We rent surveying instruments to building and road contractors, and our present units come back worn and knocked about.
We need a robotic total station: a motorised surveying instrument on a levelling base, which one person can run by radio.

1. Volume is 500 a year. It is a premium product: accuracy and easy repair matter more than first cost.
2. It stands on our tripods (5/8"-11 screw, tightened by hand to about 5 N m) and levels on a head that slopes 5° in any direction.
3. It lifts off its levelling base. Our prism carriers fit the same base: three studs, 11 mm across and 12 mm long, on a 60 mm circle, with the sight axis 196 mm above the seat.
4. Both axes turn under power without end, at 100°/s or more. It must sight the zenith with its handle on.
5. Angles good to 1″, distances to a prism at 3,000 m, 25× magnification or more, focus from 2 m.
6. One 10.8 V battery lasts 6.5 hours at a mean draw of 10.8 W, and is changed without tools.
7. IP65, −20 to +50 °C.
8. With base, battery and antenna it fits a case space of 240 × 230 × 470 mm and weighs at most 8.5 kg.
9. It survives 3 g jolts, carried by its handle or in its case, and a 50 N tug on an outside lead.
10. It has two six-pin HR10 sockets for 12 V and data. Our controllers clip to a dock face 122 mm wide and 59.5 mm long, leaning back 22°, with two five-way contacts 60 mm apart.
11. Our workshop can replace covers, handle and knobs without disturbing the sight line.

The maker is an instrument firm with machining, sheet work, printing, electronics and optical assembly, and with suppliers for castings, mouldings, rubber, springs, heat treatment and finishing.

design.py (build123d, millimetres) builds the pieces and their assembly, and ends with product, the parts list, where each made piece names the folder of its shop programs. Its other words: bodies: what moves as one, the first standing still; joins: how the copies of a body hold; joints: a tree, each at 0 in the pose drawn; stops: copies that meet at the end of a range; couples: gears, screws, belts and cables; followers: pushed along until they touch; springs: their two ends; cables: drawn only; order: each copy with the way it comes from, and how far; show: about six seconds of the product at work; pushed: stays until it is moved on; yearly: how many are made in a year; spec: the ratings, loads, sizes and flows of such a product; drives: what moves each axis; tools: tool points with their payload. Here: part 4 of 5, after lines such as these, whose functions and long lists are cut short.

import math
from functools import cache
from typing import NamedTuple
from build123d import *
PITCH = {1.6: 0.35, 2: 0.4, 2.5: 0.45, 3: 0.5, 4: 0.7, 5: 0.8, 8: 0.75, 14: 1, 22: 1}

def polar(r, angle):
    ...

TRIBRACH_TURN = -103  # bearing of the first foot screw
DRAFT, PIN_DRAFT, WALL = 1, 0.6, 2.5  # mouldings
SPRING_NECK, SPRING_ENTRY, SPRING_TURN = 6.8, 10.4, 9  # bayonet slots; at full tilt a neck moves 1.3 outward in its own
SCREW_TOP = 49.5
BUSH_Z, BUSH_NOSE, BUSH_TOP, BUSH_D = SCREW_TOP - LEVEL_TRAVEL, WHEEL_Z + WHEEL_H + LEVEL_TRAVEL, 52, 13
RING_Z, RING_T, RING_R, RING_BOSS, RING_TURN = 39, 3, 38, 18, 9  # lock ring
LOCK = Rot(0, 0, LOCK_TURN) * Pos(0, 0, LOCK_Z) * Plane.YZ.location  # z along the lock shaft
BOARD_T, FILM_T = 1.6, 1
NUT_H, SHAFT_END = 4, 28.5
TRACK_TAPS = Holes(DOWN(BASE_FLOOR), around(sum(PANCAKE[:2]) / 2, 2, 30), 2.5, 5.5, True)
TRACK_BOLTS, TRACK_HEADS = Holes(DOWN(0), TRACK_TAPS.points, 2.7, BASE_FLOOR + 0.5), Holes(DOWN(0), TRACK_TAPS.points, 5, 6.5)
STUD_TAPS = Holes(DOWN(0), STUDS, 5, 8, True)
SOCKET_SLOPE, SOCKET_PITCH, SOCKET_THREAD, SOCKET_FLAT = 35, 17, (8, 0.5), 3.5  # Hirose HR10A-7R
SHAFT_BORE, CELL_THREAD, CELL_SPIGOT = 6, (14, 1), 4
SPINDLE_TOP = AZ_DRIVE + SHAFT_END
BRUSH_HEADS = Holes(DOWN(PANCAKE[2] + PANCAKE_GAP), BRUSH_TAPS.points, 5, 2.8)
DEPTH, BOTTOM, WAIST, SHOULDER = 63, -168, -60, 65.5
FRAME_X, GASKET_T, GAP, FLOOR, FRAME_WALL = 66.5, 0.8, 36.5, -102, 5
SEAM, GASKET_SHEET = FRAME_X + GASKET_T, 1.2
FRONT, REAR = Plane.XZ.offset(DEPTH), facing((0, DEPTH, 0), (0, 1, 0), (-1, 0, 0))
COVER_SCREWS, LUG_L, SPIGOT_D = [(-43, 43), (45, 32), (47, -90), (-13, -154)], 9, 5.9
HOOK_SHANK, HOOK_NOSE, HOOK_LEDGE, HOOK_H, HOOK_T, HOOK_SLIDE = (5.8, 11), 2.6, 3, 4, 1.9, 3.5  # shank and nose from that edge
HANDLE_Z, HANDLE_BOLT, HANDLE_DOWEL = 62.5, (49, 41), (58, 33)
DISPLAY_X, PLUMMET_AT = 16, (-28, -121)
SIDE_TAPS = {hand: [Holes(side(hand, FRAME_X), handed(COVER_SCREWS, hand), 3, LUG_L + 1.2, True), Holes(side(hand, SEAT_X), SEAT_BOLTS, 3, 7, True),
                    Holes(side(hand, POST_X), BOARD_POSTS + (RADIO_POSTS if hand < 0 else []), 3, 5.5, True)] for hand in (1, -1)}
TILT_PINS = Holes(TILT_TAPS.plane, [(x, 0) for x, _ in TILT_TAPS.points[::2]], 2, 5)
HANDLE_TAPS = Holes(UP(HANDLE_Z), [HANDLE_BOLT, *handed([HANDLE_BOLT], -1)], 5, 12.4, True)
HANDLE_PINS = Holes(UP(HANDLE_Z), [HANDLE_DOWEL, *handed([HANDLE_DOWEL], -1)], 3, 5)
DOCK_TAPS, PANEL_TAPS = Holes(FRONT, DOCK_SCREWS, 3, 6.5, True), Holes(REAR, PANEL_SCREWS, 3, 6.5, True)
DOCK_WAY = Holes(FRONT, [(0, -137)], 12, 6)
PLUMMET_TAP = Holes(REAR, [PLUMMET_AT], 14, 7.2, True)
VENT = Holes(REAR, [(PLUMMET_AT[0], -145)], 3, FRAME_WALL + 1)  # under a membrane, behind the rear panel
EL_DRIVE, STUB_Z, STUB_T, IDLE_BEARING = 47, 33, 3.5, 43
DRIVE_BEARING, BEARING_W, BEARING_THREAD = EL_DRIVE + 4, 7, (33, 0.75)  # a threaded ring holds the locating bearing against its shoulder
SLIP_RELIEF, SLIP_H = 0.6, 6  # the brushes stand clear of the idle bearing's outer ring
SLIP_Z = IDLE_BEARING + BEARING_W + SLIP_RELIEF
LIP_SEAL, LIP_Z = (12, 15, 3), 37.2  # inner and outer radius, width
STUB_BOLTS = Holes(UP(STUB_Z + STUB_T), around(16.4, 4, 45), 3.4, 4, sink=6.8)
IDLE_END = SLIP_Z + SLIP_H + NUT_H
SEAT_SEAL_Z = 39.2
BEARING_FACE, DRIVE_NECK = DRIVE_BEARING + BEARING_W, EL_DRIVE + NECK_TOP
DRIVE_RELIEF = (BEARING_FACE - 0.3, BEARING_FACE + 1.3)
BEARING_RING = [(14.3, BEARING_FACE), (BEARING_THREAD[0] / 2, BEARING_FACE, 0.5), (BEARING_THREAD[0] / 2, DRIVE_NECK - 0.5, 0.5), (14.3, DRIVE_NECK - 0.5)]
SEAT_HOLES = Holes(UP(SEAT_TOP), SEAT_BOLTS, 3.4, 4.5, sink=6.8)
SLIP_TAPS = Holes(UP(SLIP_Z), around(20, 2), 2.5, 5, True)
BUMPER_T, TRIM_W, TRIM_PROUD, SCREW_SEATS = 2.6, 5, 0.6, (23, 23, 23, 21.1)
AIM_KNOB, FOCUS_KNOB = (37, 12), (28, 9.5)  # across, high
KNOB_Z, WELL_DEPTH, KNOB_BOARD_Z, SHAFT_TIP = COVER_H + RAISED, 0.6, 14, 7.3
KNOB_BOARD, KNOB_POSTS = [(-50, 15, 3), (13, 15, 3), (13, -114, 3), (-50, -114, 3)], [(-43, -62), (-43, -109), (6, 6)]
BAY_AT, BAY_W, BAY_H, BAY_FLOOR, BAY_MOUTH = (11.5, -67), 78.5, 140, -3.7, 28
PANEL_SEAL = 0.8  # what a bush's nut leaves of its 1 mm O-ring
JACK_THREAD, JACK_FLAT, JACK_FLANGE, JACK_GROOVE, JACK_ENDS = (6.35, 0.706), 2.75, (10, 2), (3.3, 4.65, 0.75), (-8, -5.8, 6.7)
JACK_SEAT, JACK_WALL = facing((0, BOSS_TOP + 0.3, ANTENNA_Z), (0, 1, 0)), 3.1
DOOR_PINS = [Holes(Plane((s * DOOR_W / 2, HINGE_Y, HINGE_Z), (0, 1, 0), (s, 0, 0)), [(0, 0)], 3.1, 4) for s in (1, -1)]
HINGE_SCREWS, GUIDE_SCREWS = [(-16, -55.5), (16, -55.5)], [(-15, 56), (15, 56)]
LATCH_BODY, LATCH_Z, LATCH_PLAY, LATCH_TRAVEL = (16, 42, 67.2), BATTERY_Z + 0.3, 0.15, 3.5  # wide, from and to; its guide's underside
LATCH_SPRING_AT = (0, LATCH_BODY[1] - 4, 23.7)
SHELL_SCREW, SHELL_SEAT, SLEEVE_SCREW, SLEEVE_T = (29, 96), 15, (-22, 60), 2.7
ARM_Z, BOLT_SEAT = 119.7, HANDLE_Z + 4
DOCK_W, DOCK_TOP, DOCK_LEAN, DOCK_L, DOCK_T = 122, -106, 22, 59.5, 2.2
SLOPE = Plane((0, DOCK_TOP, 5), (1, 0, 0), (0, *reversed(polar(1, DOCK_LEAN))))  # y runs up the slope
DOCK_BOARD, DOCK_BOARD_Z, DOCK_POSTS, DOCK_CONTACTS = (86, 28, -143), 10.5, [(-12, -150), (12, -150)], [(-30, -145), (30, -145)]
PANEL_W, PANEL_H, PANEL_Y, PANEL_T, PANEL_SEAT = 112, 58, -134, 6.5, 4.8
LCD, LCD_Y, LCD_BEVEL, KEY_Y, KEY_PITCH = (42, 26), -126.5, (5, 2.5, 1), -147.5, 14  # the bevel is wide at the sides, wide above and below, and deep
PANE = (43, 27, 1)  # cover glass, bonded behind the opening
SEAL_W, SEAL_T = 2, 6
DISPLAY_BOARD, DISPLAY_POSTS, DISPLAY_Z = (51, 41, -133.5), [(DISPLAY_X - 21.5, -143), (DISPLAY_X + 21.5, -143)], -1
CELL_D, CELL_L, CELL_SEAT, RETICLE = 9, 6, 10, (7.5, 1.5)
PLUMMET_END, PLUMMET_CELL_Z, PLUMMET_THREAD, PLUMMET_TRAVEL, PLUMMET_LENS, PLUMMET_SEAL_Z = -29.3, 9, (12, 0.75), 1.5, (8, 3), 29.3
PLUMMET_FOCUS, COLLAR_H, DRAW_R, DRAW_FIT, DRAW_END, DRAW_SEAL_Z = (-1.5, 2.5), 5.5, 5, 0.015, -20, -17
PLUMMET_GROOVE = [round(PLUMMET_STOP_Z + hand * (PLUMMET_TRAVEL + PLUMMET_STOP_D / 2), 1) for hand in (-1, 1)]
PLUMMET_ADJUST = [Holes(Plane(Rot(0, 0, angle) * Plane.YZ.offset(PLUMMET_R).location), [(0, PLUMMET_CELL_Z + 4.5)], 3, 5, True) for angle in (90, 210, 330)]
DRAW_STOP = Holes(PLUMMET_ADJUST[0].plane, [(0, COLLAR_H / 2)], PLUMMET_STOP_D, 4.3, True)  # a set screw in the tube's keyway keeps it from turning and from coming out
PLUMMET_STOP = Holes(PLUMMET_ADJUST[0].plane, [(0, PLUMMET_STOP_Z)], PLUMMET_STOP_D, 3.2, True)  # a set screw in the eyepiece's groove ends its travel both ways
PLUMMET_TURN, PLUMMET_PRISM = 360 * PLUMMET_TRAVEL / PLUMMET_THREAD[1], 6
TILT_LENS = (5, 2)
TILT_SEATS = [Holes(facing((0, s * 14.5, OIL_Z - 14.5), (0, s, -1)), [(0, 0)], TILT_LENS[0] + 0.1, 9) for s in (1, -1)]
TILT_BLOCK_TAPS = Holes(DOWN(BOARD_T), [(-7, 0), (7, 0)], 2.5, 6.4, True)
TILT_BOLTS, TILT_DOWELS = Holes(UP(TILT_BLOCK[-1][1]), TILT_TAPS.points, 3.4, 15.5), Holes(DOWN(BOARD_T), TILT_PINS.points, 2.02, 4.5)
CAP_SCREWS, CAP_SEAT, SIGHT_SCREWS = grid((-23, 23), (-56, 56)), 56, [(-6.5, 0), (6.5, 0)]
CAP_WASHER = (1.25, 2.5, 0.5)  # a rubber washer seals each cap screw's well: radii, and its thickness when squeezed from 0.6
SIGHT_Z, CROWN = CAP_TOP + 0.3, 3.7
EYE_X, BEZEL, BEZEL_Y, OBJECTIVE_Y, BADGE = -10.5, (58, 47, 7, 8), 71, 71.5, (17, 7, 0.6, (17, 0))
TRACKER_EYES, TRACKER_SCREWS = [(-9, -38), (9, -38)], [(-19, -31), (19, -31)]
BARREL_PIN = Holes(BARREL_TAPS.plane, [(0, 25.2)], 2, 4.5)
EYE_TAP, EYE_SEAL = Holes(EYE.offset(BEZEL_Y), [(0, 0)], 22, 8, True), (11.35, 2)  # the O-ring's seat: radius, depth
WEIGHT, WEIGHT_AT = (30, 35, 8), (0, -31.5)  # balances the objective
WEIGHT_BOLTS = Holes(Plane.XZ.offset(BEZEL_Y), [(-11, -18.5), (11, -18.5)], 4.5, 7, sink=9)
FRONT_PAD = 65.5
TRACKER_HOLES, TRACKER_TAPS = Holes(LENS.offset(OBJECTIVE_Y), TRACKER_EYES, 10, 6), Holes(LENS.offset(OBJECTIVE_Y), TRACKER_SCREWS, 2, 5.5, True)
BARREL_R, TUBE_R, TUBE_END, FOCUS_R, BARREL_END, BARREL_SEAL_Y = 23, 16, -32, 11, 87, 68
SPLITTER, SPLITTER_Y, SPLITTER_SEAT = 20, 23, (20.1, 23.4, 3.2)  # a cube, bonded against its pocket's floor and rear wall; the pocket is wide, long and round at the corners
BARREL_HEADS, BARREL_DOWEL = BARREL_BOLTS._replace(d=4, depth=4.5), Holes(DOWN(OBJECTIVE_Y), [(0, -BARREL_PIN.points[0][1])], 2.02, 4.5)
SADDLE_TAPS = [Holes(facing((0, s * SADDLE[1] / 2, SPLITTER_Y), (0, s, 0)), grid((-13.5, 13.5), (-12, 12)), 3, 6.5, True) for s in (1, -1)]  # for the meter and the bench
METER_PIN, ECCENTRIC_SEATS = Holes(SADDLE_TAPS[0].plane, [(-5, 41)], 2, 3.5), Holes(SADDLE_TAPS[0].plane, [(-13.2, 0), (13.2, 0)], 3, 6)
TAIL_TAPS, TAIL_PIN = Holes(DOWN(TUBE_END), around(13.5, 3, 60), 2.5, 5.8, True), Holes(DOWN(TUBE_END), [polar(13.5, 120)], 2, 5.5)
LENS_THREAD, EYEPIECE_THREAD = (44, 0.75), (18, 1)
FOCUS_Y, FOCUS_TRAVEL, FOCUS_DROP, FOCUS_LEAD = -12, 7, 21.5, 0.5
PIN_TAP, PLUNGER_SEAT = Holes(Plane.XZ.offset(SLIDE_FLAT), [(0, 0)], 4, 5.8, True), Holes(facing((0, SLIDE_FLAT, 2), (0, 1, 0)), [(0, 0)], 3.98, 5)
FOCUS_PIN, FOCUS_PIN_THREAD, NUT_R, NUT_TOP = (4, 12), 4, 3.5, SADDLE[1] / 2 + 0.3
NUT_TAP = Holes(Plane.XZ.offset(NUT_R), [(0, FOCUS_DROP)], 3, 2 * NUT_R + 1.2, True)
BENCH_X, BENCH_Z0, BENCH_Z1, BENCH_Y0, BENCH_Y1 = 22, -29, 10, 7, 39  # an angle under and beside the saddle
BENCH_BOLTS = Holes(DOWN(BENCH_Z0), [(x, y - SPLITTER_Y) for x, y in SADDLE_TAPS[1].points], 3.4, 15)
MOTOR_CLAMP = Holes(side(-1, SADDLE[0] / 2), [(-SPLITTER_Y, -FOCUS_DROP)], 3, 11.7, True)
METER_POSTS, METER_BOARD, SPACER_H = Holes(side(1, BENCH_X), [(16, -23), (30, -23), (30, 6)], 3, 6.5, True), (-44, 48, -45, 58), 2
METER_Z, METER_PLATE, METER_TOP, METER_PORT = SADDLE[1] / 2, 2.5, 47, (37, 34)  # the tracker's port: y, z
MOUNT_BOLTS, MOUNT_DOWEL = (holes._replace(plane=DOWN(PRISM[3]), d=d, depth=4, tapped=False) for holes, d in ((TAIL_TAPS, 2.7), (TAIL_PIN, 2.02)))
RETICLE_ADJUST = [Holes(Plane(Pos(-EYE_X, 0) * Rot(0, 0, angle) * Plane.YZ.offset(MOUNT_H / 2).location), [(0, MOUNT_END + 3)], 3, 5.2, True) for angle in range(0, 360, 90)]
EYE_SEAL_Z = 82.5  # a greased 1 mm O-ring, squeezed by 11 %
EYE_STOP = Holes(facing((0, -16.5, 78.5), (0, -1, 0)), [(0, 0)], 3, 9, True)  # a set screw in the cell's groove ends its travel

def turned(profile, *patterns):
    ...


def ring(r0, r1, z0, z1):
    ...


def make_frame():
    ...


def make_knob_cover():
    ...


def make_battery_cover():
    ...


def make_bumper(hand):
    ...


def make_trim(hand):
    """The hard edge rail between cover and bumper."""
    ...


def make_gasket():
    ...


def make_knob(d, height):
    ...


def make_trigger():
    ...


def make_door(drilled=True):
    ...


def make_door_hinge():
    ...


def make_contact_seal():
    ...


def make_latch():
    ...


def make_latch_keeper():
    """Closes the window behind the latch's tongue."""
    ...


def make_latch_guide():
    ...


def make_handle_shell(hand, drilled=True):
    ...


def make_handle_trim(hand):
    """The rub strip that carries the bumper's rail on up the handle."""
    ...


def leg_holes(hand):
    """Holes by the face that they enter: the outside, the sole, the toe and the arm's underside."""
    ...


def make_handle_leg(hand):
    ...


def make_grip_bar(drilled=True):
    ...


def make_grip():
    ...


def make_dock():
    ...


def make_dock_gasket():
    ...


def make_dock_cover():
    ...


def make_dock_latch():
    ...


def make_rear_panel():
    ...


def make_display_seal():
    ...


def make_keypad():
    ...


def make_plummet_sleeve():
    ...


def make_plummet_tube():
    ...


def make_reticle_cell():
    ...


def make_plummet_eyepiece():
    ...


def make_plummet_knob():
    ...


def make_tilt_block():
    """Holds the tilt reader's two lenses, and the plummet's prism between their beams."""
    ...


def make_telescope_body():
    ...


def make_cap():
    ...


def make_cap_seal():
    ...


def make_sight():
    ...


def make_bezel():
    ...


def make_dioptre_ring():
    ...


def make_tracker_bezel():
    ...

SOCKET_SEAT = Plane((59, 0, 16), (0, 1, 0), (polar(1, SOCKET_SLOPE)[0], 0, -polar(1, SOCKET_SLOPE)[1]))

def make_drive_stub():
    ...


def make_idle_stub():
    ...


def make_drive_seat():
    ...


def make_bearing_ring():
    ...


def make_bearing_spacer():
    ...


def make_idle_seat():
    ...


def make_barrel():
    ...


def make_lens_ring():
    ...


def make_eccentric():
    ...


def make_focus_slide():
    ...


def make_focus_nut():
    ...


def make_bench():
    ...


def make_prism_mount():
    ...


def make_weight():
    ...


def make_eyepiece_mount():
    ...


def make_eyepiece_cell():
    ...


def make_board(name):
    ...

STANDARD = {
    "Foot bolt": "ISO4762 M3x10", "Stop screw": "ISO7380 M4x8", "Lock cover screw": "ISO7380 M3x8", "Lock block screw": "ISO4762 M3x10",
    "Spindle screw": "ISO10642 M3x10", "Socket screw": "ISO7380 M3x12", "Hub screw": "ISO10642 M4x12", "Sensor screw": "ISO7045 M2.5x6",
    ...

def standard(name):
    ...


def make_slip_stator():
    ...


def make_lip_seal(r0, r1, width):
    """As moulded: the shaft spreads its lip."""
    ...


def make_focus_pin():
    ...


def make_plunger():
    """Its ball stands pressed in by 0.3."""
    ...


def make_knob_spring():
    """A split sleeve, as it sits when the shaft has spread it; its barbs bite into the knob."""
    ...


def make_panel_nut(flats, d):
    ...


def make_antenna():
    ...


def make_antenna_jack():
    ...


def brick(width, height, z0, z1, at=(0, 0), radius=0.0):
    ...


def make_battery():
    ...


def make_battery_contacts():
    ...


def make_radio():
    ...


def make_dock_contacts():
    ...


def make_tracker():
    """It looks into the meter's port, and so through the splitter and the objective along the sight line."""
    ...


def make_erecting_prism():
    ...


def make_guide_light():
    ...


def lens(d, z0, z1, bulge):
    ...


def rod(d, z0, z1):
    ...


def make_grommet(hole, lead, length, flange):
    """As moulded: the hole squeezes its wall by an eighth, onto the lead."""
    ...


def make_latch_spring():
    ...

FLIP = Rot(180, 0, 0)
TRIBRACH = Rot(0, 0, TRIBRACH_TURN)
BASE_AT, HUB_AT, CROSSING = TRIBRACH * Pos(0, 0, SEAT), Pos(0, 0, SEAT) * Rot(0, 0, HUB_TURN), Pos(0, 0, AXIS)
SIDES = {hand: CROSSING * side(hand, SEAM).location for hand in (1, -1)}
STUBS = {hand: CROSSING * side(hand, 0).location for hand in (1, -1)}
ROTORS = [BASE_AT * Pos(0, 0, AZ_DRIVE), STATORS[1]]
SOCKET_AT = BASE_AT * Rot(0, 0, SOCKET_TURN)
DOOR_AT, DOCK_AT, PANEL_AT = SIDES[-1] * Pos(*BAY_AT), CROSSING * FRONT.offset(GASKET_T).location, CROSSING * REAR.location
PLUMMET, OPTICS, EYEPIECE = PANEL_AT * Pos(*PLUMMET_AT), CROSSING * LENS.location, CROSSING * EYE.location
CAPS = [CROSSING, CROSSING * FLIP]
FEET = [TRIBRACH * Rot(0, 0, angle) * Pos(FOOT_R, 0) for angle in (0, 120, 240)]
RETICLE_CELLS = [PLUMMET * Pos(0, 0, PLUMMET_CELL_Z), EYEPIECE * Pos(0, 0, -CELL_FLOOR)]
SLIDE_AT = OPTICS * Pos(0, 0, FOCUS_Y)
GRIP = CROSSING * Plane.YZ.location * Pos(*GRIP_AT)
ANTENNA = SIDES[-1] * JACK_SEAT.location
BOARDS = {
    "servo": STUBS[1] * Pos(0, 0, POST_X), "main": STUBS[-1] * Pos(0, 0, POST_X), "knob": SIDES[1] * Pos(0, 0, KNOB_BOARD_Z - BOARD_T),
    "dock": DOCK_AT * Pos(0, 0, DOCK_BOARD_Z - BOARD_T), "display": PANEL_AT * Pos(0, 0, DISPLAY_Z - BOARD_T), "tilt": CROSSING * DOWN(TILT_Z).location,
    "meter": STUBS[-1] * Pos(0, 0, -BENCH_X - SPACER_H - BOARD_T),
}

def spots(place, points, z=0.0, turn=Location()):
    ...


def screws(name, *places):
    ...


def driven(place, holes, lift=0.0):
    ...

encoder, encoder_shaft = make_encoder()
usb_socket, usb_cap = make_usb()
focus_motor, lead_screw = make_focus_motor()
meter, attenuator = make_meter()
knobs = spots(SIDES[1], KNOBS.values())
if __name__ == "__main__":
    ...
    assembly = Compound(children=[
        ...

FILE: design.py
        CROSSING * make_frame(),  # Frame-1
        BOARDS["tilt"] * make_board("tilt"),  # Tilt board-1
        BOARDS["tilt"] * make_tilt_block(),  # Tilt block-1
        *[driven(BOARDS["tilt"], seat, -seat.depth)[0] * rod(TILT_LENS[0], 0, TILT_LENS[1]) for seat in TILT_SEATS],  # Tilt lens
        *screws("Tilt screw", driven(BOARDS["tilt"], TILT_BLOCK_TAPS, BOARD_T)),  # Tilt screw
        *screws("Tilt block screw", driven(BOARDS["tilt"], TILT_BOLTS)),  # Tilt block screw
        driven(CROSSING, VENT)[0] * rod(8, 0, 0.3),  # Vent-1
        BOARDS["servo"] * make_board("servo"),  # Servo board-1
        BOARDS["main"] * make_board("main"),  # Main board-1
        BOARDS["main"] * make_radio(),  # Radio-1
        *screws("Board screw", *[driven(CROSSING, SIDE_TAPS[hand][2], BOARD_T) for hand in (1, -1)]),  # Board screw
        PLUMMET * make_plummet_sleeve(),  # Plummet sleeve-1
        PLUMMET * make_plummet_tube(),  # Plummet tube-1
        PLUMMET * Pos(0, 0, DRAW_SEAL_Z) * standard("Tube O-ring"),  # Tube O-ring-1
        PLUMMET * make_plummet_knob(),  # Plummet knob-1
        PLUMMET * rod(PLUMMET_LENS[0], 28, 33),  # Plummet lens-1
        PLUMMET * make_plummet_eyepiece(),  # Plummet eyepiece-1
        PLUMMET * Pos(0, 0, PLUMMET_SEAL_Z) * standard("Plummet O-ring"),  # Plummet O-ring-1
        PLUMMET * Pos(0, 0, PLUMMET_END) * rod(PLUMMET_LENS[0], 0, PLUMMET_LENS[1]),  # Plummet objective-1
        PLUMMET * Pos(-PLUMMET_AT[0] / 2, 0, -DEPTH) * brick(PLUMMET_PRISM - PLUMMET_AT[0], PLUMMET_PRISM, -PLUMMET_PRISM / 2, PLUMMET_PRISM / 2),  # Plummet prism-1
        *[at * make_reticle_cell() for at in RETICLE_CELLS],  # Reticle cell
        RETICLE_CELLS[0] * rod(RETICLE[0], CELL_L - RETICLE[1], CELL_L),  # Plummet reticle-1
        *screws("Plummet screw", *[driven(PLUMMET, holes) for holes in PLUMMET_ADJUST]),  # Plummet screw
        *screws("Plummet stop", driven(PLUMMET, PLUMMET_STOP), driven(PLUMMET, DRAW_STOP, -1.3)),  # Plummet stop
        STUBS[1] * make_drive_stub(),  # Drive stub-1
        STUBS[-1] * make_idle_stub(),  # Idle stub-1
        *screws("Stub screw", *[driven(at, STUB_BOLTS) for at in STUBS.values()]),  # Stub screw
        STUBS[1] * make_drive_seat(),  # Drive seat-1
        STUBS[1] * make_bearing_ring(),  # Bearing ring-1
        STUBS[1] * make_bearing_spacer(),  # Bearing spacer-1
        STUBS[-1] * make_idle_seat(),  # Idle seat-1
        *[at * Pos(0, 0, SEAT_SEAL_Z) * standard("Seat O-ring") for at in STUBS.values()],  # Seat O-ring
        *[at * Pos(0, 0, LIP_Z) * make_lip_seal(*LIP_SEAL) for at in STUBS.values()],  # Lip seal
        *screws("Seat screw", *[driven(at, SEAT_HOLES) for at in STUBS.values()]),  # Seat screw
        STUBS[-1] * Pos(0, 0, SLIP_Z) * turned([(10.02, -SLIP_RELIEF), (11.8, -SLIP_RELIEF), (11.8, 0), (15, 0), (15, SLIP_H), (10.02, SLIP_H)]),  # Elevation slip ring drum-1
        STUBS[-1] * Pos(0, 0, SLIP_Z) * make_slip_stator(),  # Elevation slip ring brushes-1
        *screws("Slip ring screw", driven(STUBS[-1], SLIP_TAPS, SLIP_H), driven(BASE_AT, TRACK_HEADS, -TRACK_HEADS.depth), driven(HUB_AT, BRUSH_HEADS, -BRUSH_HEADS.depth)),  # Slip ring screw
        *[STUBS[1] * Pos(0, 0, x) * make_gasket() for x in (FRAME_X, -FRAME_X - GASKET_SHEET)],  # Gasket
        SIDES[1] * make_knob_cover(),  # Knob cover-1
        SIDES[-1] * make_battery_cover(),  # Battery cover-1
        SIDES[1] * make_bumper(1),  # Right bumper-1
        SIDES[-1] * make_bumper(-1),  # Left bumper-1
        SIDES[1] * make_trim(1),  # Right rail-1
        SIDES[-1] * make_trim(-1),  # Left rail-1
        *screws("Cover screw", [at * Pos(hand * x, y, z) for hand, at in SIDES.items() for (x, y), z in zip(COVER_SCREWS, SCREW_SEATS)]),  # Cover screw
        BOARDS["knob"] * make_board("knob"),  # Knob board-1
        *[at * Pos(0, 0, KNOB_BOARD_Z) * encoder for at in knobs],  # Encoder
        *[at * Pos(0, 0, KNOB_BOARD_Z) * encoder_shaft for at in knobs],  # Encoder shaft
        *[at * Pos(0, 0, KNOB_Z - WALL - PANEL_SEAL / 2) * standard("Encoder O-ring") for at in knobs],  # Encoder O-ring
        *[at * Pos(0, 0, KNOB_Z - WELL_DEPTH) * make_panel_nut(11, 9) for at in knobs],  # Encoder nut
        *[at * Pos(0, 0, KNOB_Z) * make_knob_spring() for at in knobs],  # Knob spring
        knobs[0] * Pos(0, 0, KNOB_Z) * make_knob(*FOCUS_KNOB),  # Focus knob-1
        *[at * Pos(0, 0, KNOB_Z) * make_knob(*AIM_KNOB) for at in knobs[1:]],  # Aiming knob
        SIDES[1] * make_trigger(),  # Trigger key-1
        ANTENNA * Pos(0, 0, JACK_FLANGE[1]) * make_antenna(),  # Antenna-1
        ANTENNA * Pos(0, 0, -JACK_WALL - 2) * make_panel_nut(8, JACK_THREAD[0]),  # Antenna nut-1
        ANTENNA * make_antenna_jack(),  # Antenna jack-1
        ANTENNA * Pos(0, 0, JACK_GROOVE[2] / 2) * standard("Antenna O-ring"),  # Antenna O-ring-1
        DOOR_AT * make_door(),  # Door-1
        DOOR_AT * make_door_hinge(),  # Door hinge-1
        *[DOOR_AT * holes.plane.offset(-12).location * standard("Hinge pin") for holes in DOOR_PINS],  # Hinge pin
        *screws("Hinge screw", spots(DOOR_AT, HINGE_SCREWS, BAY_FLOOR - WALL, FLIP)),  # Hinge screw
        DOOR_AT * make_latch(),  # Latch-1
        DOOR_AT * make_latch_keeper(),  # Latch keeper-1
        DOOR_AT * make_latch_guide(),  # Latch guide-1
        DOOR_AT * Pos(*LATCH_SPRING_AT) * Rot(-90, 0, 0) * make_latch_spring(),  # Latch spring-1
        DOOR_AT * make_battery(),  # Battery-1
        DOOR_AT * make_battery_contacts(),  # Battery contacts-1
        DOOR_AT * Pos(0, 0, BAY_FLOOR) * make_contact_seal(),  # Contact seal-1
        SIDES[1] * make_handle_leg(1),  # Right leg-1
        SIDES[-1] * make_handle_leg(-1),  # Left leg-1
        SIDES[1] * make_handle_shell(1),  # Right handle shell-1
        SIDES[-1] * make_handle_shell(-1),  # Left handle shell-1
        SIDES[1] * make_handle_trim(1),  # Right rub strip-1
        SIDES[-1] * make_handle_trim(-1),  # Left rub strip-1
        GRIP * make_grip_bar(),  # Grip bar-1
        GRIP * make_grip(),  # Grip-1
        *screws("Grip screw", *[driven(at, leg_holes(hand)["grip"]) for hand, at in SIDES.items()]),  # Grip screw
        *screws("Shell screw", *[driven(at, leg_holes(hand)["shell"], SHELL_SEAT) for hand, at in SIDES.items()]),  # Shell screw
        *screws("Sleeve screw", *[driven(at, leg_holes(hand)["sleeve"], SLEEVE_T) for hand, at in SIDES.items()]),  # Sleeve screw
        *screws("Handle bolt", driven(CROSSING, HANDLE_TAPS, BOLT_SEAT - HANDLE_Z)),  # Handle bolt
        *screws("Handle dowel", driven(CROSSING, HANDLE_PINS, -HANDLE_PINS.depth)),  # Handle dowel
        driven(CROSSING, DOCK_WAY)[0] * make_grommet(DOCK_WAY.d, 2, 4, 1),  # Dock grommet-1
        DOCK_AT * make_dock(),  # Dock-1
        CROSSING * FRONT.location * make_dock_gasket(),  # Dock gasket-1
        *screws("Dock screw", driven(CROSSING, DOCK_TAPS, GASKET_T + DOCK_T)),  # Dock screw
        BOARDS["dock"] * make_board("dock"),  # Dock board-1
        *[DOCK_AT * Pos(x, 0) * make_dock_contacts() for x, _ in DOCK_CONTACTS],  # Dock contacts
        DOCK_AT * usb_socket,  # USB socket-1
        DOCK_AT * usb_cap,  # USB cap-1
        DOCK_AT * SLOPE.location * make_dock_cover(),  # Dock cover-1

        DOCK_AT * SLOPE.location * make_dock_latch(),  # Dock latch-1
        PANEL_AT * make_rear_panel(),  # Rear panel-1
        *screws("Panel screw", driven(CROSSING, PANEL_TAPS, PANEL_SEAT)),  # Panel screw
        PANEL_AT * brick(*LCD, DISPLAY_Z, PANEL_T - DOCK_T - PANE[2] - 0.2, (DISPLAY_X, LCD_Y)),  # Display-1
        PANEL_AT * Pos(DISPLAY_X, LCD_Y, PANEL_T - DOCK_T) * brick(*PANE[:2], -PANE[2], 0, radius=2),  # Display window-1
        PANEL_AT * make_keypad(),  # Keypad-1
        PANEL_AT * Pos(0, 0, (PANEL_T - DOCK_T - SEAL_T) / 2) * make_display_seal(),  # Display seal-1
        BOARDS["display"] * make_board("display"),  # Display board-1
        CROSSING * make_telescope_body(),  # Telescope body-1
        *[at * make_cap() for at in CAPS],  # Telescope cap
        *[at * make_cap_seal() for at in CAPS],  # Cap seal
        *[at * ring(*CAP_WASHER[:2], 0, 0.6) for cap in CAPS for at in spots(cap, CAP_SCREWS, CAP_SEAT)],  # Cap washer
        *screws("Cap screw", *[spots(at, CAP_SCREWS, CAP_SEAT + CAP_WASHER[2]) for at in CAPS]),  # Cap screw
        *[at * Pos(0, 0, SIGHT_Z) * make_sight() for at in CAPS],  # Sight
        *screws("Small tapping screw", *[spots(at, SIGHT_SCREWS, SIGHT_Z + 1.8) for at in CAPS], spots(DOOR_AT, GUIDE_SCREWS, LATCH_Z + 1.8, FLIP),
                spots(BOARDS["knob"], KNOB_POSTS, 0, FLIP), spots(BOARDS["dock"], DOCK_POSTS, 0, FLIP), spots(BOARDS["display"], DISPLAY_POSTS, 0, FLIP)),  # Small tapping screw
        OPTICS * make_barrel(),  # Barrel-1
        OPTICS * Pos(0, 0, BARREL_SEAL_Y) * standard("Barrel O-ring"),  # Barrel O-ring-1
        *screws("Barrel screw", driven(OPTICS, BARREL_HEADS, -BARREL_HEADS.depth)),  # Barrel screw
        *screws("Optics dowel", driven(CROSSING, BARREL_PIN, -4), driven(OPTICS, TAIL_PIN, -5), driven(OPTICS, METER_PIN, -3), driven(CROSSING, TILT_PINS, -4.5)),  # Optics dowel
        OPTICS * lens(42, 70, 78, 3),  # Objective-1
        OPTICS * Pos(0, 0, 78.6) * standard("Objective O-ring"),  # Objective O-ring-1
        OPTICS * make_lens_ring(),  # Lens ring-1
        OPTICS * Pos(0, 0, SPLITTER_Y) * brick(SPLITTER, SPLITTER, -SPLITTER / 2, SPLITTER / 2),  # Beam splitter-1
        SLIDE_AT * make_focus_slide(),  # Focus slide-1
        driven(SLIDE_AT, PLUNGER_SEAT)[0] * make_plunger(),  # Slide plunger-1
        SLIDE_AT * lens(15, 4.5, 7.8, -0.7),  # Focus lens-1
        driven(SLIDE_AT, PIN_TAP, -FOCUS_PIN_THREAD)[0] * make_focus_pin(),  # Focus pin-1
        CROSSING * Pos(0, FOCUS_Y) * FLIP * make_focus_nut(),  # Focus nut-1
        OPTICS * Pos(0, -FOCUS_DROP) * focus_motor,  # Focus motor-1
        OPTICS * Pos(0, -FOCUS_DROP) * lead_screw,  # Lead screw-1
        OPTICS * brick(5.5, 6, FOCUS_Y + FOCUS_TRAVEL - 2, BENCH_Y0, (-7, -FOCUS_DROP)),  # Home sensor-1
        CROSSING * make_bench(),  # Optics bench-1
        *screws("Bench screw", driven(CROSSING, BENCH_BOLTS)),  # Bench screw
        CROSSING * MOTOR_CLAMP.places(-0.5)[0] * standard("Motor set screw"),  # Motor set screw-1
        CROSSING * meter,  # Distance meter-1
        CROSSING * Pos(0, 0, METER_PORT[1]) * Plane.XZ.location * attenuator,  # Attenuator-1
        *[at * Rot(0, 0, angle) * make_eccentric() for at, angle in zip(driven(OPTICS, ECCENTRIC_SEATS), (90, 0))],  # Meter eccentric
        *screws("Meter screw", driven(OPTICS, SADDLE_TAPS[0], METER_PLATE)),  # Meter screw
        BOARDS["meter"] * make_board("meter"),  # Meter board-1
        *[at * ring(1.6, 3, 0, SPACER_H) for at in driven(CROSSING, METER_POSTS)],  # Spacer
        *screws("Meter board screw", driven(CROSSING, METER_POSTS, SPACER_H + BOARD_T)),  # Meter board screw
        OPTICS * make_prism_mount(),  # Prism mount-1
        *screws("Mount screw", driven(OPTICS, MOUNT_BOLTS)),  # Mount screw
        OPTICS * make_erecting_prism(),  # Erecting prism-1
        RETICLE_CELLS[1] * rod(RETICLE[0], CELL_L - RETICLE[1], CELL_L),  # Reticle-1
        *screws("Reticle screw", *[driven(OPTICS, holes, -0.5) for holes in RETICLE_ADJUST]),  # Reticle screw
        CROSSING * Plane.XZ.offset(FRONT_PAD).location * Pos(*WEIGHT_AT) * make_weight(),  # Balance weight-1
        *screws("Weight screw", driven(CROSSING, WEIGHT_BOLTS)),  # Weight screw
        CROSSING * Plane.XZ.location * make_bezel(),  # Eyepiece bezel-1
        EYEPIECE * make_eyepiece_mount(),  # Eyepiece mount-1
        driven(EYEPIECE, EYE_STOP, -2.25)[0] * standard("Eyepiece stop"),  # Eyepiece stop-1
        EYEPIECE * Pos(0, 0, BEZEL_Y - EYE_SEAL[1] / 2) * standard("Mount O-ring"),  # Mount O-ring-1
        EYEPIECE * make_eyepiece_cell(),  # Eyepiece cell-1
        EYEPIECE * Pos(0, 0, EYE_SEAL_Z) * standard("Eyepiece O-ring"),  # Eyepiece O-ring-1
        EYEPIECE * rod(10, 73, 93.5),  # Eyepiece lenses-1
        EYEPIECE * make_dioptre_ring(),  # Dioptre ring-1
        OPTICS * Pos(0, METER_PORT[1], METER_PORT[0]) * make_tracker(),  # Tracker-1
        OPTICS * make_guide_light(),  # Guide light-1
        OPTICS * make_tracker_bezel(),  # Tracker bezel-1
        *[at * rod(12.1, 0, 2) for at in spots(OPTICS, TRACKER_EYES, OBJECTIVE_Y)],  # Tracker window
        *screws("Tracker screw", driven(CROSSING, TRACKER_TAPS, 2.5)),  # Tracker screw
    ])


# ================================================================ product
AL, CAST, STAINLESS, BRASS, STEEL = "aluminium 6061-T6", "aluminium A356", "stainless steel 303", "brass C360", "free-cutting steel 11SMnPb30"
HARD = "stainless steel 420"
SILVER, GREY, MID, DARK, BLACK, PALE = "#bdbdb9 paint", "#8f9394 plastic", "#70757a plastic", "#37383c plastic", "#1d1d1f plastic", "#dedbcf plastic"
GRAPHITE = "#414146 paint"
ANODISED = "#1e1e20 anodised aluminium"
MADE = {
    "Foot plate": (AL, GRAPHITE), "Spring plate": ("stainless spring steel 301", "blackened steel"), "Tripod insert": (STAINLESS, "blackened steel"),
    "Foot screw": (HARD, "stainless steel"), "Foot wheel": ("PA6-GF30", BLACK), "Upper plate": (AL, GRAPHITE), "Bush": (BRASS, "brass"),
    "Screw cap": (AL, ANODISED), "Lock ring": ("stainless steel 304", "stainless steel"), "Lock cover": ("aluminium 5052-H32", ANODISED),
    "Lock block": ("PA12", BLACK), "Lock fork": (BRASS, "brass"), "Lock shaft": (STAINLESS, "stainless steel"), "Lock knob": ("PA12", BLACK),
    "Base": (AL, GRAPHITE), "Spindle": (STAINLESS, "stainless steel"), "Stud": (STAINLESS, "stainless steel"), "Socket block": ("PA12", DARK), "Hub flange": (AL, ANODISED),
    "Insulator": ("PC", "clear"), "Sensor board": ("FR4", "green"), "Light bridge": ("PA12", BLACK), "Disc hub": (STAINLESS, "stainless steel"),
    "Magnet holder": (STEEL, "nickel"), "Ring nut": (BRASS, "brass"),
    "Frame": (CAST, SILVER), "Tilt board": ("FR4", "green"), "Servo board": ("FR4", "green"), "Main board": ("FR4", "green"), "Knob board": ("FR4", "green"),
    "Dock board": ("FR4", "green"), "Display board": ("FR4", "green"), "Meter board": ("FR4", "green"),
    "Plummet tube": (BRASS, "black paint"), "Plummet knob": ("PA12", DARK), "Drive stub": (STAINLESS, "stainless steel"), "Idle stub": (STAINLESS, "stainless steel"),
    "Drive seat": (AL, ANODISED), "Idle seat": (AL, ANODISED), "Gasket": ("foam", "black rubber"),
    "Knob cover": ("PC-ABS", GREY), "Battery cover": ("PC-ABS", GREY), "Right bumper": ("PC-ABS", DARK), "Left bumper": ("PC-ABS", DARK),
    "Right rail": ("PC-ABS", PALE), "Left rail": ("PC-ABS", PALE), "Focus knob": ("PC-ABS", DARK), "Aiming knob": ("PC-ABS", DARK), "Trigger key": ("rubber EPDM", "black rubber"),
    "Door": ("PC-ABS", GREY), "Door hinge": ("PA12", BLACK), "Latch": ("PA12", BLACK), "Latch guide": ("PA12", BLACK), "Latch keeper": ("PA12", BLACK),
    "Latch spring": ("stainless steel 304", "stainless steel"),
    "Right leg": (AL, "#8c8e8c paint"), "Left leg": (AL, "#8c8e8c paint"), "Right handle shell": ("PC-ABS", DARK), "Left handle shell": ("PC-ABS", DARK),
    "Right rub strip": ("PC-ABS", PALE), "Left rub strip": ("PC-ABS", PALE), "Grip bar": (AL, "aluminium"), "Grip": ("rubber EPDM", "#44454a plastic"),
    "Dock": ("PC-ABS", GREY), "Dock cover": ("PC-ABS", "#9ea2a2 plastic"), "Dock latch": ("PA12", BLACK), "Rear panel": ("PC-ABS", GREY), "Keypad": ("rubber EPDM", "black rubber"),
    "Telescope body": (CAST, SILVER), "Telescope cap": ("PC-ABS", MID), "Sight": ("PA12", BLACK), "Barrel": (AL, "anodised aluminium"), "Lens ring": (AL, ANODISED),
    "Focus slide": (BRASS, "brass"), "Focus nut": (BRASS, "brass"), "Optics bench": (AL, ANODISED), "Prism mount": (AL, ANODISED),
    "Balance weight": (STEEL, "zinc steel"), "Eyepiece bezel": ("PA12", "#868e8b plastic"), "Eyepiece mount": (AL, ANODISED), "Eyepiece cell": (BRASS, "brass"),
    "Dioptre ring": ("PA12", DARK), "Tracker bezel": ("PA12", GREY), "Display seal": ("foam", "black rubber"), "Contact seal": ("foam", "black rubber"),
    "Foot seat": (HARD, "stainless steel"), "Tilt block": (AL, ANODISED), "Reticle cell": (BRASS, "brass"), "Plummet eyepiece": (BRASS, "brass"), "Dock gasket": ("foam", "black rubber"),
    "Foot cup": (BRASS, "brass"), "Socket plate": ("aluminium 5052-H32", ANODISED), "Socket gasket": ("foam", "black rubber"), "Plummet sleeve": (BRASS, "brass"),
    "Bearing ring": (BRASS, "brass"), "Bearing spacer": (STAINLESS, "stainless steel"), "Meter eccentric": (BRASS, "brass"),
}


def thread(male, d, pitch, start, end):
    return {"male": male, "d": d, "pitch": pitch, "from": [0, 0, start], "to": [0, 0, end]}


def tapped(holes):
    return [{"male": False, "d": holes.d, "pitch": PITCH[holes.d], "from": list(at.position), "to": list((at * Pos(0, 0, -holes.depth)).position)} for at in holes.places()]


def glass(name, grams):
    return {"bought": name, "material": "glass", "finish": "clear", "grams": grams}


def unit(name, finish, grams, **more):
    return {"bought": name, "finish": finish, "grams": grams, **more}


PANCAKE_NAME, SLIP_NAME = "flat slip ring 71 x 55, 8 gold circuits, 24 V 3 A", "through-bore slip ring 20 x 47, 4 gold circuits, 24 V 2 A"
MOTOR_NAME, ENCODER_NAME = "ironless ring motor 12 V 1 A, three-phase self-bonded winding and 20-pole NdFeB ring", "optical panel encoder 14 mm 3.3 V, sealed 6 mm flatted shaft"
FOCUS_NAME, METER_NAME = "gear motor 12 mm 12 V 0.4 W with two-channel encoder and M3 lead screw", "phase-shift laser distance module 660 nm 3.3 V 1 W with attenuator and M12 camera port"
BOUGHT = {
    "Stop washer": {"bought": "ISO7089 M4"}, "Main bearing inner": {"bought": "BEARING 6005"}, "Main bearing outer": {"bought": "BEARING 6005"},
    "Bearing inner": {"bought": "BEARING 6804"}, "Bearing outer": {"bought": "BEARING 6804"},
    "Wave spring": unit("wave spring washer 32 x 28, 40 N", "stainless steel", 1, material="stainless spring steel 301", flexible=True),
    "Clamp spring": unit("wave spring washer 44 x 36, 100 N", "stainless steel", 1.5, material="stainless spring steel 301", flexible=True),
    "Bubble": glass("circular level 17 x 9, 8 minutes per 2 mm", 3), "Tilt lens": glass("plano-convex lens 5 mm, f 12", 0.1),
    "Oil cell": glass("sealed silicone oil cell 31 x 5 with plane windows and M14 x 1 spigot", 9) | {"threads": [thread(True, *CELL_THREAD, -CELL_SPIGOT, 0)]},
    "Take-up screw": unit("nylon-tipped set screw M3 x 3", "stainless steel", 0.1, threads=[thread(True, 3, PITCH[3], -2.3, 0)]),
    "Lip seal": unit("springless rotary lip seal 24 x 30 x 3, greased", "black rubber", 1, material="rubber NBR"),
    "Base seal": unit("springless rotary lip seal 80 x 86 x 3, greased", "black rubber", 2, material="rubber NBR"),
    "Focus pin": unit("slotted headless shank screw M4 x 12", "stainless steel", 1.1, threads=[thread(True, FOCUS_PIN[0], PITCH[FOCUS_PIN[0]], 0, FOCUS_PIN_THREAD)]),
    "Vent": unit("adhesive ePTFE vent membrane 8 mm", "white plastic", 0.1), "Display window": glass("cover glass 43 x 27 x 1", 3),
    "Slide plunger": unit("press-in ball plunger 4 mm with POM ball, 4 N", "stainless steel", 0.3),
    "Socket": unit("Hirose HR10A-7R-6S socket, 6 pins 2 A", "nickel", 5, threads=[thread(True, *SOCKET_THREAD, -5.5, 0)]),
    "Socket nut": unit("panel nut M8 x 0.5", "nickel", 0.6, threads=[thread(False, *SOCKET_THREAD, 0, 2)]),
    "Dust cap": unit("Hirose HR10 rubber dust cap", "black rubber", 1, material="rubber EPDM"),
    "Azimuth slip ring track": unit(PANCAKE_NAME, "gold", 22, threads=tapped(TRACK_TAPS)), "Azimuth slip ring brushes": unit(PANCAKE_NAME, BLACK, 18),
    "Elevation slip ring drum": unit(SLIP_NAME, "gold", 8), "Elevation slip ring brushes": unit(SLIP_NAME, BLACK, 12),
    "Winding": unit(MOTOR_NAME, "copper", 52), "Magnet ring": unit(MOTOR_NAME, "nickel", 66),
    "Code disc": glass("chrome-on-glass absolute code disc 58 x 43", 4.5), "Bridge prism": glass("folding prism 9 x 4 x 3", 0.3),
    "Radio": unit("2.4 GHz frequency-hopping radio modem 3.3 V 0.8 W", "tin", 18),
    "Plummet lens": glass("eyepiece lens group 8 mm, f 17", 1), "Plummet objective": glass("achromat 8 mm, f 40", 0.5), "Plummet reticle": glass("etched centring reticle 7.5 x 1.5", 0.2),
    "Plummet prism": glass("plummet prism 34 x 6 x 6, two reflections", 3),
    "Encoder": unit(ENCODER_NAME, BLACK, 5, threads=[thread(True, 9, 0.75, 12.5, 17.4)]), "Encoder shaft": unit(ENCODER_NAME, "stainless steel", 3),
    "Encoder nut": unit("panel nut M9 x 0.75", "nickel", 0.7, threads=[thread(False, 9, 0.75, 0, 2)]),
    "Antenna": unit("2.4 GHz hinged whip antenna, RP-SMA", "black rubber", 16, threads=[thread(False, *JACK_THREAD, 0, 6)]),
    "Antenna jack": unit("sealed front-mount RP-SMA bulkhead jack", "gold", 3, threads=[thread(True, *JACK_THREAD, JACK_ENDS[1], 0), thread(True, *JACK_THREAD, JACK_FLANGE[1], JACK_ENDS[2])]),
    "Antenna nut": unit("panel nut 1/4-36", "gold", 0.4, threads=[thread(False, *JACK_THREAD, 0, 2)]),
    "Knob spring": unit("barbed D-spring for 6 mm flatted shafts", "blackened steel", 0.2, material="spring steel", flexible=True),
    "Battery": unit("lithium-ion battery 10.8 V 6.5 Ah with protection and thermistor", BLACK, 350), "Battery contacts": unit("battery spring contact block, 5 ways 5 A", BLACK, 3),
    "Dock contacts": unit("spring contact block, 5 ways 2 A", "gold", 3), "USB socket": unit("sealed USB socket", "nickel", 3),
    "USB cap": unit("tethered rubber USB cap", "black rubber", 2, material="rubber EPDM"), "Display": unit("graphic LCD 96 x 49, 3.3 V 0.1 W", "#59646e plastic", 9),
    "Cap seal": unit("silicone sponge sealing strip 2 x 1, cut to length", "black rubber", 1, material="silicone"),
    "Cap washer": unit("sealing washer 2.5 x 5 x 0.6", "black rubber", 0.01, material="rubber EPDM"),
    "Objective": glass("achromatic objective 42 mm, f 100", 40), "Beam splitter": glass("dichroic beam splitter cube 20 mm", 20), "Focus lens": glass("focusing lens 15 mm, f -50", 2),
    "Erecting prism": glass("Porro erecting prism, 10.5 offset", 19), "Reticle": glass("etched cross-hair reticle 7.5 x 1.5", 0.2), "Eyepiece lenses": glass("eyepiece lens group 10 mm, f 8.7", 3),
    "Tracker window": glass("coated window 12 x 2", 0.6), "Guide light": unit("red and green LED guide light 3.3 V 0.2 W", BLACK, 12),
    "Tracker": unit("M12 tracker camera with infrared emitter 3.3 V 0.5 W", BLACK, 15, threads=[thread(True, 12, 0.5, -5, 0)]),
    "Focus motor": unit(FOCUS_NAME, "nickel", 14), "Lead screw": unit(FOCUS_NAME, "stainless steel", 2, threads=[thread(True, 3, FOCUS_LEAD, -24, BENCH_Y0)]),
    "Home sensor": unit("side-looking reflective light barrier 3.3 V on a 15 x 6 carrier", BLACK, 0.5), "Attenuator": unit(METER_NAME, "nickel", 14),
    "Distance meter": unit(METER_NAME, "tin", 130, threads=[{"male": False, "d": 12, "pitch": 0.5, "from": [0, *METER_PORT], "to": [0, METER_PORT[0] - 6, METER_PORT[1]]}]),
    "Spacer": unit("nylon spacer 6 x 3.2 x 2", "white plastic", 0.1, material="PA6"),
    "Grommet": unit("flanged silicone grommet for a 4 mm hole and a 1.5 mm lead", "black rubber", 0.1, material="silicone"),
    "Dock grommet": unit("flanged slit sealing grommet for a 12 mm hole and a 2 mm lead", "black rubber", 0.5, material="rubber EPDM"),
}
THREADS = {  # between made pieces
    "Foot screw": [thread(True, 8, PITCH[8], 28.5, SCREW_TOP)], "Bush": [thread(False, 8, PITCH[8], BUSH_NOSE, BUSH_Z)], "Stud": [thread(True, 5, PITCH[5], 1.6, 6.5)],
    **{name: [thread(True, 20, 1, end - NUT_H - 0.5, end)] for name, end in (("Drive stub", EL_DRIVE + SHAFT_END), ("Idle stub", IDLE_END))},
    "Spindle": [thread(True, 20, 1, SPINDLE_TOP - NUT_H - 0.5, SPINDLE_TOP), thread(False, *CELL_THREAD, SPINDLE_TOP - 5.5, SPINDLE_TOP)],
    "Plummet sleeve": [thread(True, 14, 1, -6, -2)], "Plummet tube": [thread(False, *PLUMMET_THREAD, 18.2, 24.3)], "Plummet eyepiece": [thread(True, *PLUMMET_THREAD, 19.8, PLUMMET_GROOVE[0])],
    "Ring nut": [thread(False, 20, 1, 0, NUT_H)], "Lens ring": [thread(True, *LENS_THREAD, 79.2, 84)],
    "Barrel": [thread(False, *LENS_THREAD, 79.6, BARREL_END)], "Eyepiece mount": [thread(True, 22, 1, 65.5, 69), thread(False, *EYEPIECE_THREAD, 71, 79.5)], "Eyepiece cell": [thread(True, *EYEPIECE_THREAD, 72, 76.5)],
    "Bearing ring": [thread(True, *BEARING_THREAD, BEARING_FACE, BEARING_RING[-1][1])], "Drive seat": [thread(False, *BEARING_THREAD, DRIVE_RELIEF[1], DRIVE_NECK)],
    "Base": tapped(STUD_TAPS), "Frame": tapped(PLUMMET_TAP), "Focus nut": tapped(NUT_TAP), "Telescope body": tapped(EYE_TAP._replace(plane=EYE_TAP.plane.offset(-EYE_SEAL[1]), depth=3.5)),
}
PIECES = {
    **{name: {"folder": name.lower().replace(" ", "_"), "material": material, "finish": finish, **({"threads": THREADS[name]} if name in THREADS else {})} for name, (material, finish) in MADE.items()},
    **{name: {"bought": size} for name, size in STANDARD.items()}, **BOUGHT,
}
PIECES["Spring plate"]["flexible"] = True


def copies(name, first, last=None):
    """Copies 1 to first, or first to last."""
    return [f"{name}-{k}" for k in (range(1, first + 1) if last is None else range(first, last + 1))]


def one(*names):
    return [f"{name}-1" for name in names]


def xyz(place, point=(0, 0, 0)):
    return [round(v, 3) for v in (place * Pos(*point)).position]


def way(place, direction=(0, 0, 1)):
    return [round(v, 5) for v in ((place * Pos(*direction)).position - place.position).normalized()]


def put(names, direction=None, travel=40):
    names = [names] if isinstance(names, str) else names
    return {"put": names, **({"from": list(direction), "travel": travel} if direction else {})}


def led(name, *moves):
    return {"put": [name], "path": [list(move) for move in moves]}


def group(name, steps, direction, travel):
    return [{"group": name, "steps": steps}, put(f"@{name}", direction, travel)]


def minus(direction):
    return [-v for v in direction]


def named(steps):
    """Every copy that these steps put in."""
    return [name for step in steps for name in (named(step["steps"]) if "group" in step else step["put"]) if name[0] != "@"]


X, Y, Z = [1, 0, 0], [0, 1, 0], [0, 0, 1]
NX, NY, NZ = minus(X), minus(Y), minus(Z)
LOCK_AT, SLOPE_AT = TRIBRACH * LOCK, DOCK_AT * SLOPE.location


def stator_steps(k, out):
    return [put(f"Insulator-{k}", out), *group(f"stator {k}", [put(f"Sensor board-{k}"), put(f"Winding-{k}", out)], out, 50), put(copies("Sensor screw", 4 * k - 3, 4 * k), out)]


def rotor_steps(k, out):
    bridges = [step for n in (2 * k - 1, 2 * k) for step in group(f"bridge {n}", [put(f"Light bridge-{n}"), put(f"Bridge prism-{n}", minus(out), 15)], out, 30)]
    return [
        *group(f"disc {k}", [put(f"Disc hub-{k}"), put(f"Code disc-{k}", out)], out, 40), *bridges, put(copies("Bridge screw", 4 * k - 3, 4 * k), out),
        *group(f"rotor {k}", [put(f"Magnet holder-{k}"), put(f"Magnet ring-{k}", minus(out), 20)], out, 40),
        put(f"Ring nut-{k}", out, 20), put(copies("Holder screw", 4 * k - 3, 4 * k), out, 20)]


def bearing(k, out):
    return put([f"Bearing inner-{k}", f"Bearing outer-{k}"], out)


def each_in(name, places):
    """Puts each copy in along the axis of its own place."""
    return [put(f"{name}-{k}", way(at), 10) for k, at in enumerate(places, 1)]


def cap_steps(k, out):
    steps = [put(f"Telescope cap-{k}"), put(f"Sight-{k}", out, 20), put(copies("Small tapping screw", 2 * k - 1, 2 * k), out, 20)]
    return [put(f"Cap seal-{k}", out), *group(f"cap {k}", steps, out, 50), *[put(copies(name, 4 * k - 3, 4 * k), out, 50) for name in ("Cap washer", "Cap screw")]]


SOCKET_WAY = way(SOCKET_AT * SOCKET_SEAT.location)
BASE_STEPS = [
    put("Spindle O-ring-1", NZ, 15),
    *group("base", [put("Base-1"), put(copies("Stud", 3), NZ, 20), put("Azimuth slip ring track-1", Z, 25), put(copies("Slip ring screw", 3, 4), NZ, 25)], NZ, 30),
    put(copies("Spindle screw", 4), NZ, 25)]
SOCKET_STEPS = [
    put(copies("Grommet", 2), way(SOCKET_AT, X), 25), put("Socket block-1", way(SOCKET_AT, X), 30), put(copies("Socket screw", 2), way(SOCKET_AT, X), 25), put("Socket gasket-1", SOCKET_WAY, 15),
    *group("sockets", [put("Socket plate-1"), put(copies("Socket", 2), SOCKET_WAY, 15), put(copies("Socket nut", 2), minus(SOCKET_WAY), 15)], SOCKET_WAY, 20),
    put(copies("Socket plate screw", 2), SOCKET_WAY, 20), put(copies("Dust cap", 2), SOCKET_WAY, 15)]
AZIMUTH_STEPS = [
    put("Spindle-1"), put(one("Main bearing inner", "Main bearing outer"), Z, 70),
    *group("hub", [put("Hub flange-1"), put("Base seal-1", NZ, 20), put("Azimuth slip ring brushes-1", NZ, 20), put(copies("Slip ring screw", 5, 6), NZ, 25)], Z, 70), put("Hub O-ring-1", Z),
    put("Wave spring-1", Z), bearing(1, Z),
    put("Key pin-1", way(ROTORS[0], X), 20), *stator_steps(1, Z), *rotor_steps(1, Z), put("Oil cell-1", Z, 15)]
TILT_STEPS = [
    put("Tilt block-1"), *each_in("Tilt lens", [driven(BOARDS["tilt"], seat)[0] for seat in TILT_SEATS]), put("Plummet prism-1", NZ, 15), put("Tilt board-1", Z, 10), put(copies("Tilt screw", 2), Z, 10)]
TUBE_STEPS = [
    put("Plummet tube-1"), put("Tube O-ring-1", NY, 10), *group("plummet reticle", [put("Reticle cell-1"), put("Plummet reticle-1", Y, 10)], Y, 25),
    *each_in("Plummet screw", [driven(PLUMMET, holes)[0] for holes in PLUMMET_ADJUST])]
PLUMMET_STEPS = [put("Plummet sleeve-1"), put("Plummet objective-1", NY, 10), *group("plummet tube", TUBE_STEPS, Y, 30), put("Plummet stop-2", Z, 10), put("Take-up screw-4", NZ, 10)]
PLUMMET_EYE_STEPS = [put("Plummet eyepiece-1"), put("Plummet lens-1", NY, 20), put("Plummet O-ring-1", NY, 15)]
FRAME_STEPS = [
    put("Frame-1"), put(copies("Optics dowel", 4, 5), NZ, 70), *group("tilt reader", TILT_STEPS, NZ, 70), put(copies("Tilt block screw", 4), NZ, 70),
    *group("plummet", PLUMMET_STEPS, Y, 50), put("Vent-1", Y, 10)]
BENCH_STEPS = [
    put("Optics bench-1"), put(one("Focus motor", "Lead screw"), Y, 70), put("Motor set screw-1", NX, 15), put("Focus nut-1", NY, 25), put("Home sensor-1", NY, 40),
    put(copies("Spacer", 3), X, 10), put("Meter board-1", X, 20), put(copies("Meter board screw", 3), X, 20)]
MOUNT_STEPS = [
    put("Prism mount-1"), put("Erecting prism-1", Z, 25), *group("reticle", [put("Reticle cell-2"), put("Reticle-1", NY, 10)], NY, 15),
    *each_in("Reticle screw", [driven(OPTICS, holes)[0] for holes in RETICLE_ADJUST])]
BARREL_STEPS = [
    put("Barrel-1"), put("Barrel O-ring-1", NY, 110), put("Beam splitter-1", Z, 30), put("Objective-1", Y, 30), put("Objective O-ring-1", Y, 20), put("Lens ring-1", Y, 20),
    *group("focus lens", [put("Focus slide-1"), put("Focus lens-1", Y, 15), put("Slide plunger-1", Z, 10)], NY, 40), put("Focus pin-1", NZ, 20),
    put("Optics dowel-3", Z, 10), put("Optics dowel-2", NY, 10), *group("prism", MOUNT_STEPS, NY, 15), put(copies("Mount screw", 3), NY, 40)]
EYEPIECE_STEPS = [put("Eyepiece cell-1"), put("Eyepiece lenses-1", Y, 30), put("Eyepiece O-ring-1", Y, 15), put("Dioptre ring-1", NY, 20)]
TELESCOPE_STEPS = [
    put("Telescope body-1"), put("Balance weight-1", NZ, 60), put(copies("Weight screw", 2), NY, 20), led("Guide light-1", (0, -16, 0), (0, 0, -40)),
    put("Optics dowel-1", Y, 10), *group("barrel", BARREL_STEPS, Y, 145), put(copies("Barrel screw", 4), Y, 25), *group("bench", BENCH_STEPS, NZ, 110), put(copies("Bench screw", 4), NZ, 45),
    *group("meter", [put(one("Distance meter", "Attenuator")), put("Tracker-1", Y, 10)], Z, 50), put(copies("Meter eccentric", 2), Z, 45), put(copies("Meter screw", 4), Z, 45),
    put("Eyepiece bezel-1", NY, 15), *group("eyepiece mount", [put("Eyepiece mount-1"), put("Mount O-ring-1", Y, 10)], NY, 25), *group("eyepiece", EYEPIECE_STEPS, NY, 25),
    put("Eyepiece stop-1", NZ, 15), *group("tracker bezel", [put("Tracker bezel-1"), put(copies("Tracker window", 2), NY, 10)], Y, 25), put(copies("Tracker screw", 2), Y, 20),
    *cap_steps(2, NZ)]
CAP_STEPS = cap_steps(1, Z)  # once the slip ring's lead is plugged into the top edge of the meter board
ELEVATION_STEPS = [
    put("Drive stub-1", X, 60), put("Idle stub-1", NX, 60), put(copies("Stub screw", 4), X, 50), put(copies("Stub screw", 5, 8), NX, 50),
    *group("drive seat", [put("Drive seat-1"), put(["Seat O-ring-1", "Lip seal-1"], NX, 15)], X, 50), *group("idle seat", [put("Idle seat-1"), put(["Seat O-ring-2", "Lip seal-2"], X, 15)], NX, 50),
    put(copies("Seat screw", 4), X), put(copies("Seat screw", 5, 8), NX),
    bearing(2, X), put(one("Bearing ring", "Bearing spacer"), X), put("Wave spring-2", NX), bearing(3, NX), put(one("Elevation slip ring drum", "Elevation slip ring brushes"), NX),
    put(copies("Slip ring screw", 2), NX), put("Ring nut-3", NX, 20), put("Key pin-2", Y, 15), *stator_steps(2, X), *rotor_steps(2, X)]


def cover_steps(name, steps, k, out):
    """The self-adhesive gasket goes over the hooks onto the cover, which is pressed home a little to the rear and slid forward."""
    gasket = led(f"Gasket-{k}", [-1.5 * v for v in out], (0, -HOOK_SLIDE, 0), [-25 * v for v in out])
    return [{"group": name, "steps": [*steps, gasket]}, led(f"@{name}", (0, HOOK_SLIDE, 0), [50 * v for v in out])]


KNOB_COPIES = ["Focus knob-1", *copies("Aiming knob", 2)]
KNOB_STEPS = [
    put("Knob cover-1"), put("Trigger key-1", NX, 35),
    *group("knob board", [put("Knob board-1"), put(copies("Encoder", 3) + copies("Encoder shaft", 3), X, 20), put(copies("Encoder O-ring", 3), X, 20)], NX, 45),
    put(copies("Small tapping screw", 7, 9), NX, 25), put(copies("Encoder nut", 3), X, 15), put("Right rail-1", X, 35),
    *[step for k, knob in enumerate(KNOB_COPIES, 1) for step in group(f"knob {k}", [put(knob), put(f"Knob spring-{k}", NX, 15)], X, 15)]]
DOOR_STEPS = [
    put("Door-1"), *group("latch", [put("Latch guide-1"), put("Latch spring-1", Z, 20), put("Latch-1", Z, 20)], X, 30), put(copies("Small tapping screw", 5, 6), X, 20),
    put("Door hinge-1", X, 30), put("Hinge pin-1", NY, 20), put("Hinge pin-2", Y, 20), put("Battery-1", X, 30)]
BATTERY_STEPS = [
    put("Battery cover-1"), put("Battery contacts-1", X, 15), put("Contact seal-1", NX, 35), put("Latch keeper-1", X, 30), put("Left rail-1", NX, 35),
    *group("jack", [put("Antenna jack-1"), put("Antenna O-ring-1", NZ, 15)], Z, 25), led("Antenna nut-1", (0, 0, -5), (40, 0, 0)),
    {"group": "door", "steps": DOOR_STEPS}, {**led("@door", (0, 0, -3), (-40, 0, 0)), "turn": {"at": xyz(DOOR_AT, (0, 70.5, 20.7)), "axis": Y, "angle": 14}},  # hooked in by its latch
    put(copies("Hinge screw", 2), X, 20)]
HANDLE_STEPS = [
    put("Grip bar-1"), put("Grip-1", X, 115), put("Right leg-1", X, 20), put("Left leg-1", NX, 20),
    put(copies("Grip screw", 2), X, 30), put(copies("Grip screw", 3, 4), NX, 30)]
DOCK_STEPS = [
    put("Dock-1"), put("USB socket-1", Y, 20), *group("dock board", [put("Dock board-1"), put(copies("Dock contacts", 2), NY, 20)], Y, 35),
    put(copies("Small tapping screw", 10, 11), Y, 20), put("USB cap-1", NX, 15), put("Dock latch-1", way(SLOPE_AT, NY), 15)]
PANEL_STEPS = [
    put("Rear panel-1"), put("Display window-1", NY, 15), put("Display seal-1", NY, 15), put("Keypad-1", NY, 15),
    *group("display", [put("Display board-1"), put("Display-1", Y, 10)], NY, 20), put(copies("Small tapping screw", 12, 13), NY, 20)]
PLATE_STEPS = [
    put("Upper plate-1"), put("Bubble-1", Z, 15),
    *[step for k, at in enumerate(FEET, 1) for step in group(f"bush {k}", [put(f"Bush-{k}"), put(f"Take-up screw-{k}", way(at, X), 10)], NZ, 30)],
    *[step for k, at in enumerate(FEET, 1) for step in group(
        f"foot screw {k}", [put(f"Foot screw-{k}"), put(f"Foot wheel-{k}", Z), led(f"Foot cup-{k}", (0, 0, 2.5), [12 * v for v in way(at, Y)])], NZ, 40)],
    put(copies("Stop washer", 3), Z, 20), put(copies("Stop screw", 3), Z, 25), put(copies("Screw cap", 3), Z, 20)]
LOCK_STEPS = [
    put("Lock block-1"), *group("lock shaft", [put("Lock shaft-1"), put("Lock O-ring-1", way(LOCK_AT), 25)], way(LOCK_AT, NZ), 30),
    put("Lock knob-1", way(LOCK_AT), 20), put("Knob pin-1", way(LOCK_AT, X), 30)]
RING_STEPS = [put("Lock ring-1"), put("Lock fork-1", NZ, 15), put(copies("Fork screw", 2), Z, 15)]


def bayonet(name, angle):
    return {**put(name, NZ, 60), "turn": {"at": [0, 0, 0], "axis": Z, "angle": angle}}


TRIBRACH_STEPS = [
    *group("upper plate", PLATE_STEPS, NZ, 40), put("Clamp spring-1", NZ, 50), {"group": "lock ring", "steps": RING_STEPS}, bayonet("@lock ring", -RING_TURN),
    *group("lock", LOCK_STEPS, NZ, 50),
    put(copies("Lock block screw", 2), NZ, 45), put("Lock cover-1", NZ, 50), put(copies("Lock cover screw", 3), NZ, 45),
    {"group": "spring plate", "steps": [put("Spring plate-1"), put("Tripod insert-1", Z, 20)]}, bayonet("@spring plate", -SPRING_TURN),
    *group("foot plate", [put("Foot plate-1"), put(copies("Foot seat", 3), Z, 15)], NZ, 25), put(copies("Foot bolt", 3), NZ, 25),
    *[led(f"Tab screw-{2 * k + n}", (0, 0, 7), (*polar(60, TRIBRACH_TURN + 120 * k + aside), 0)) for k in range(3) for n, aside in ((1, -60), (2, 60))]]
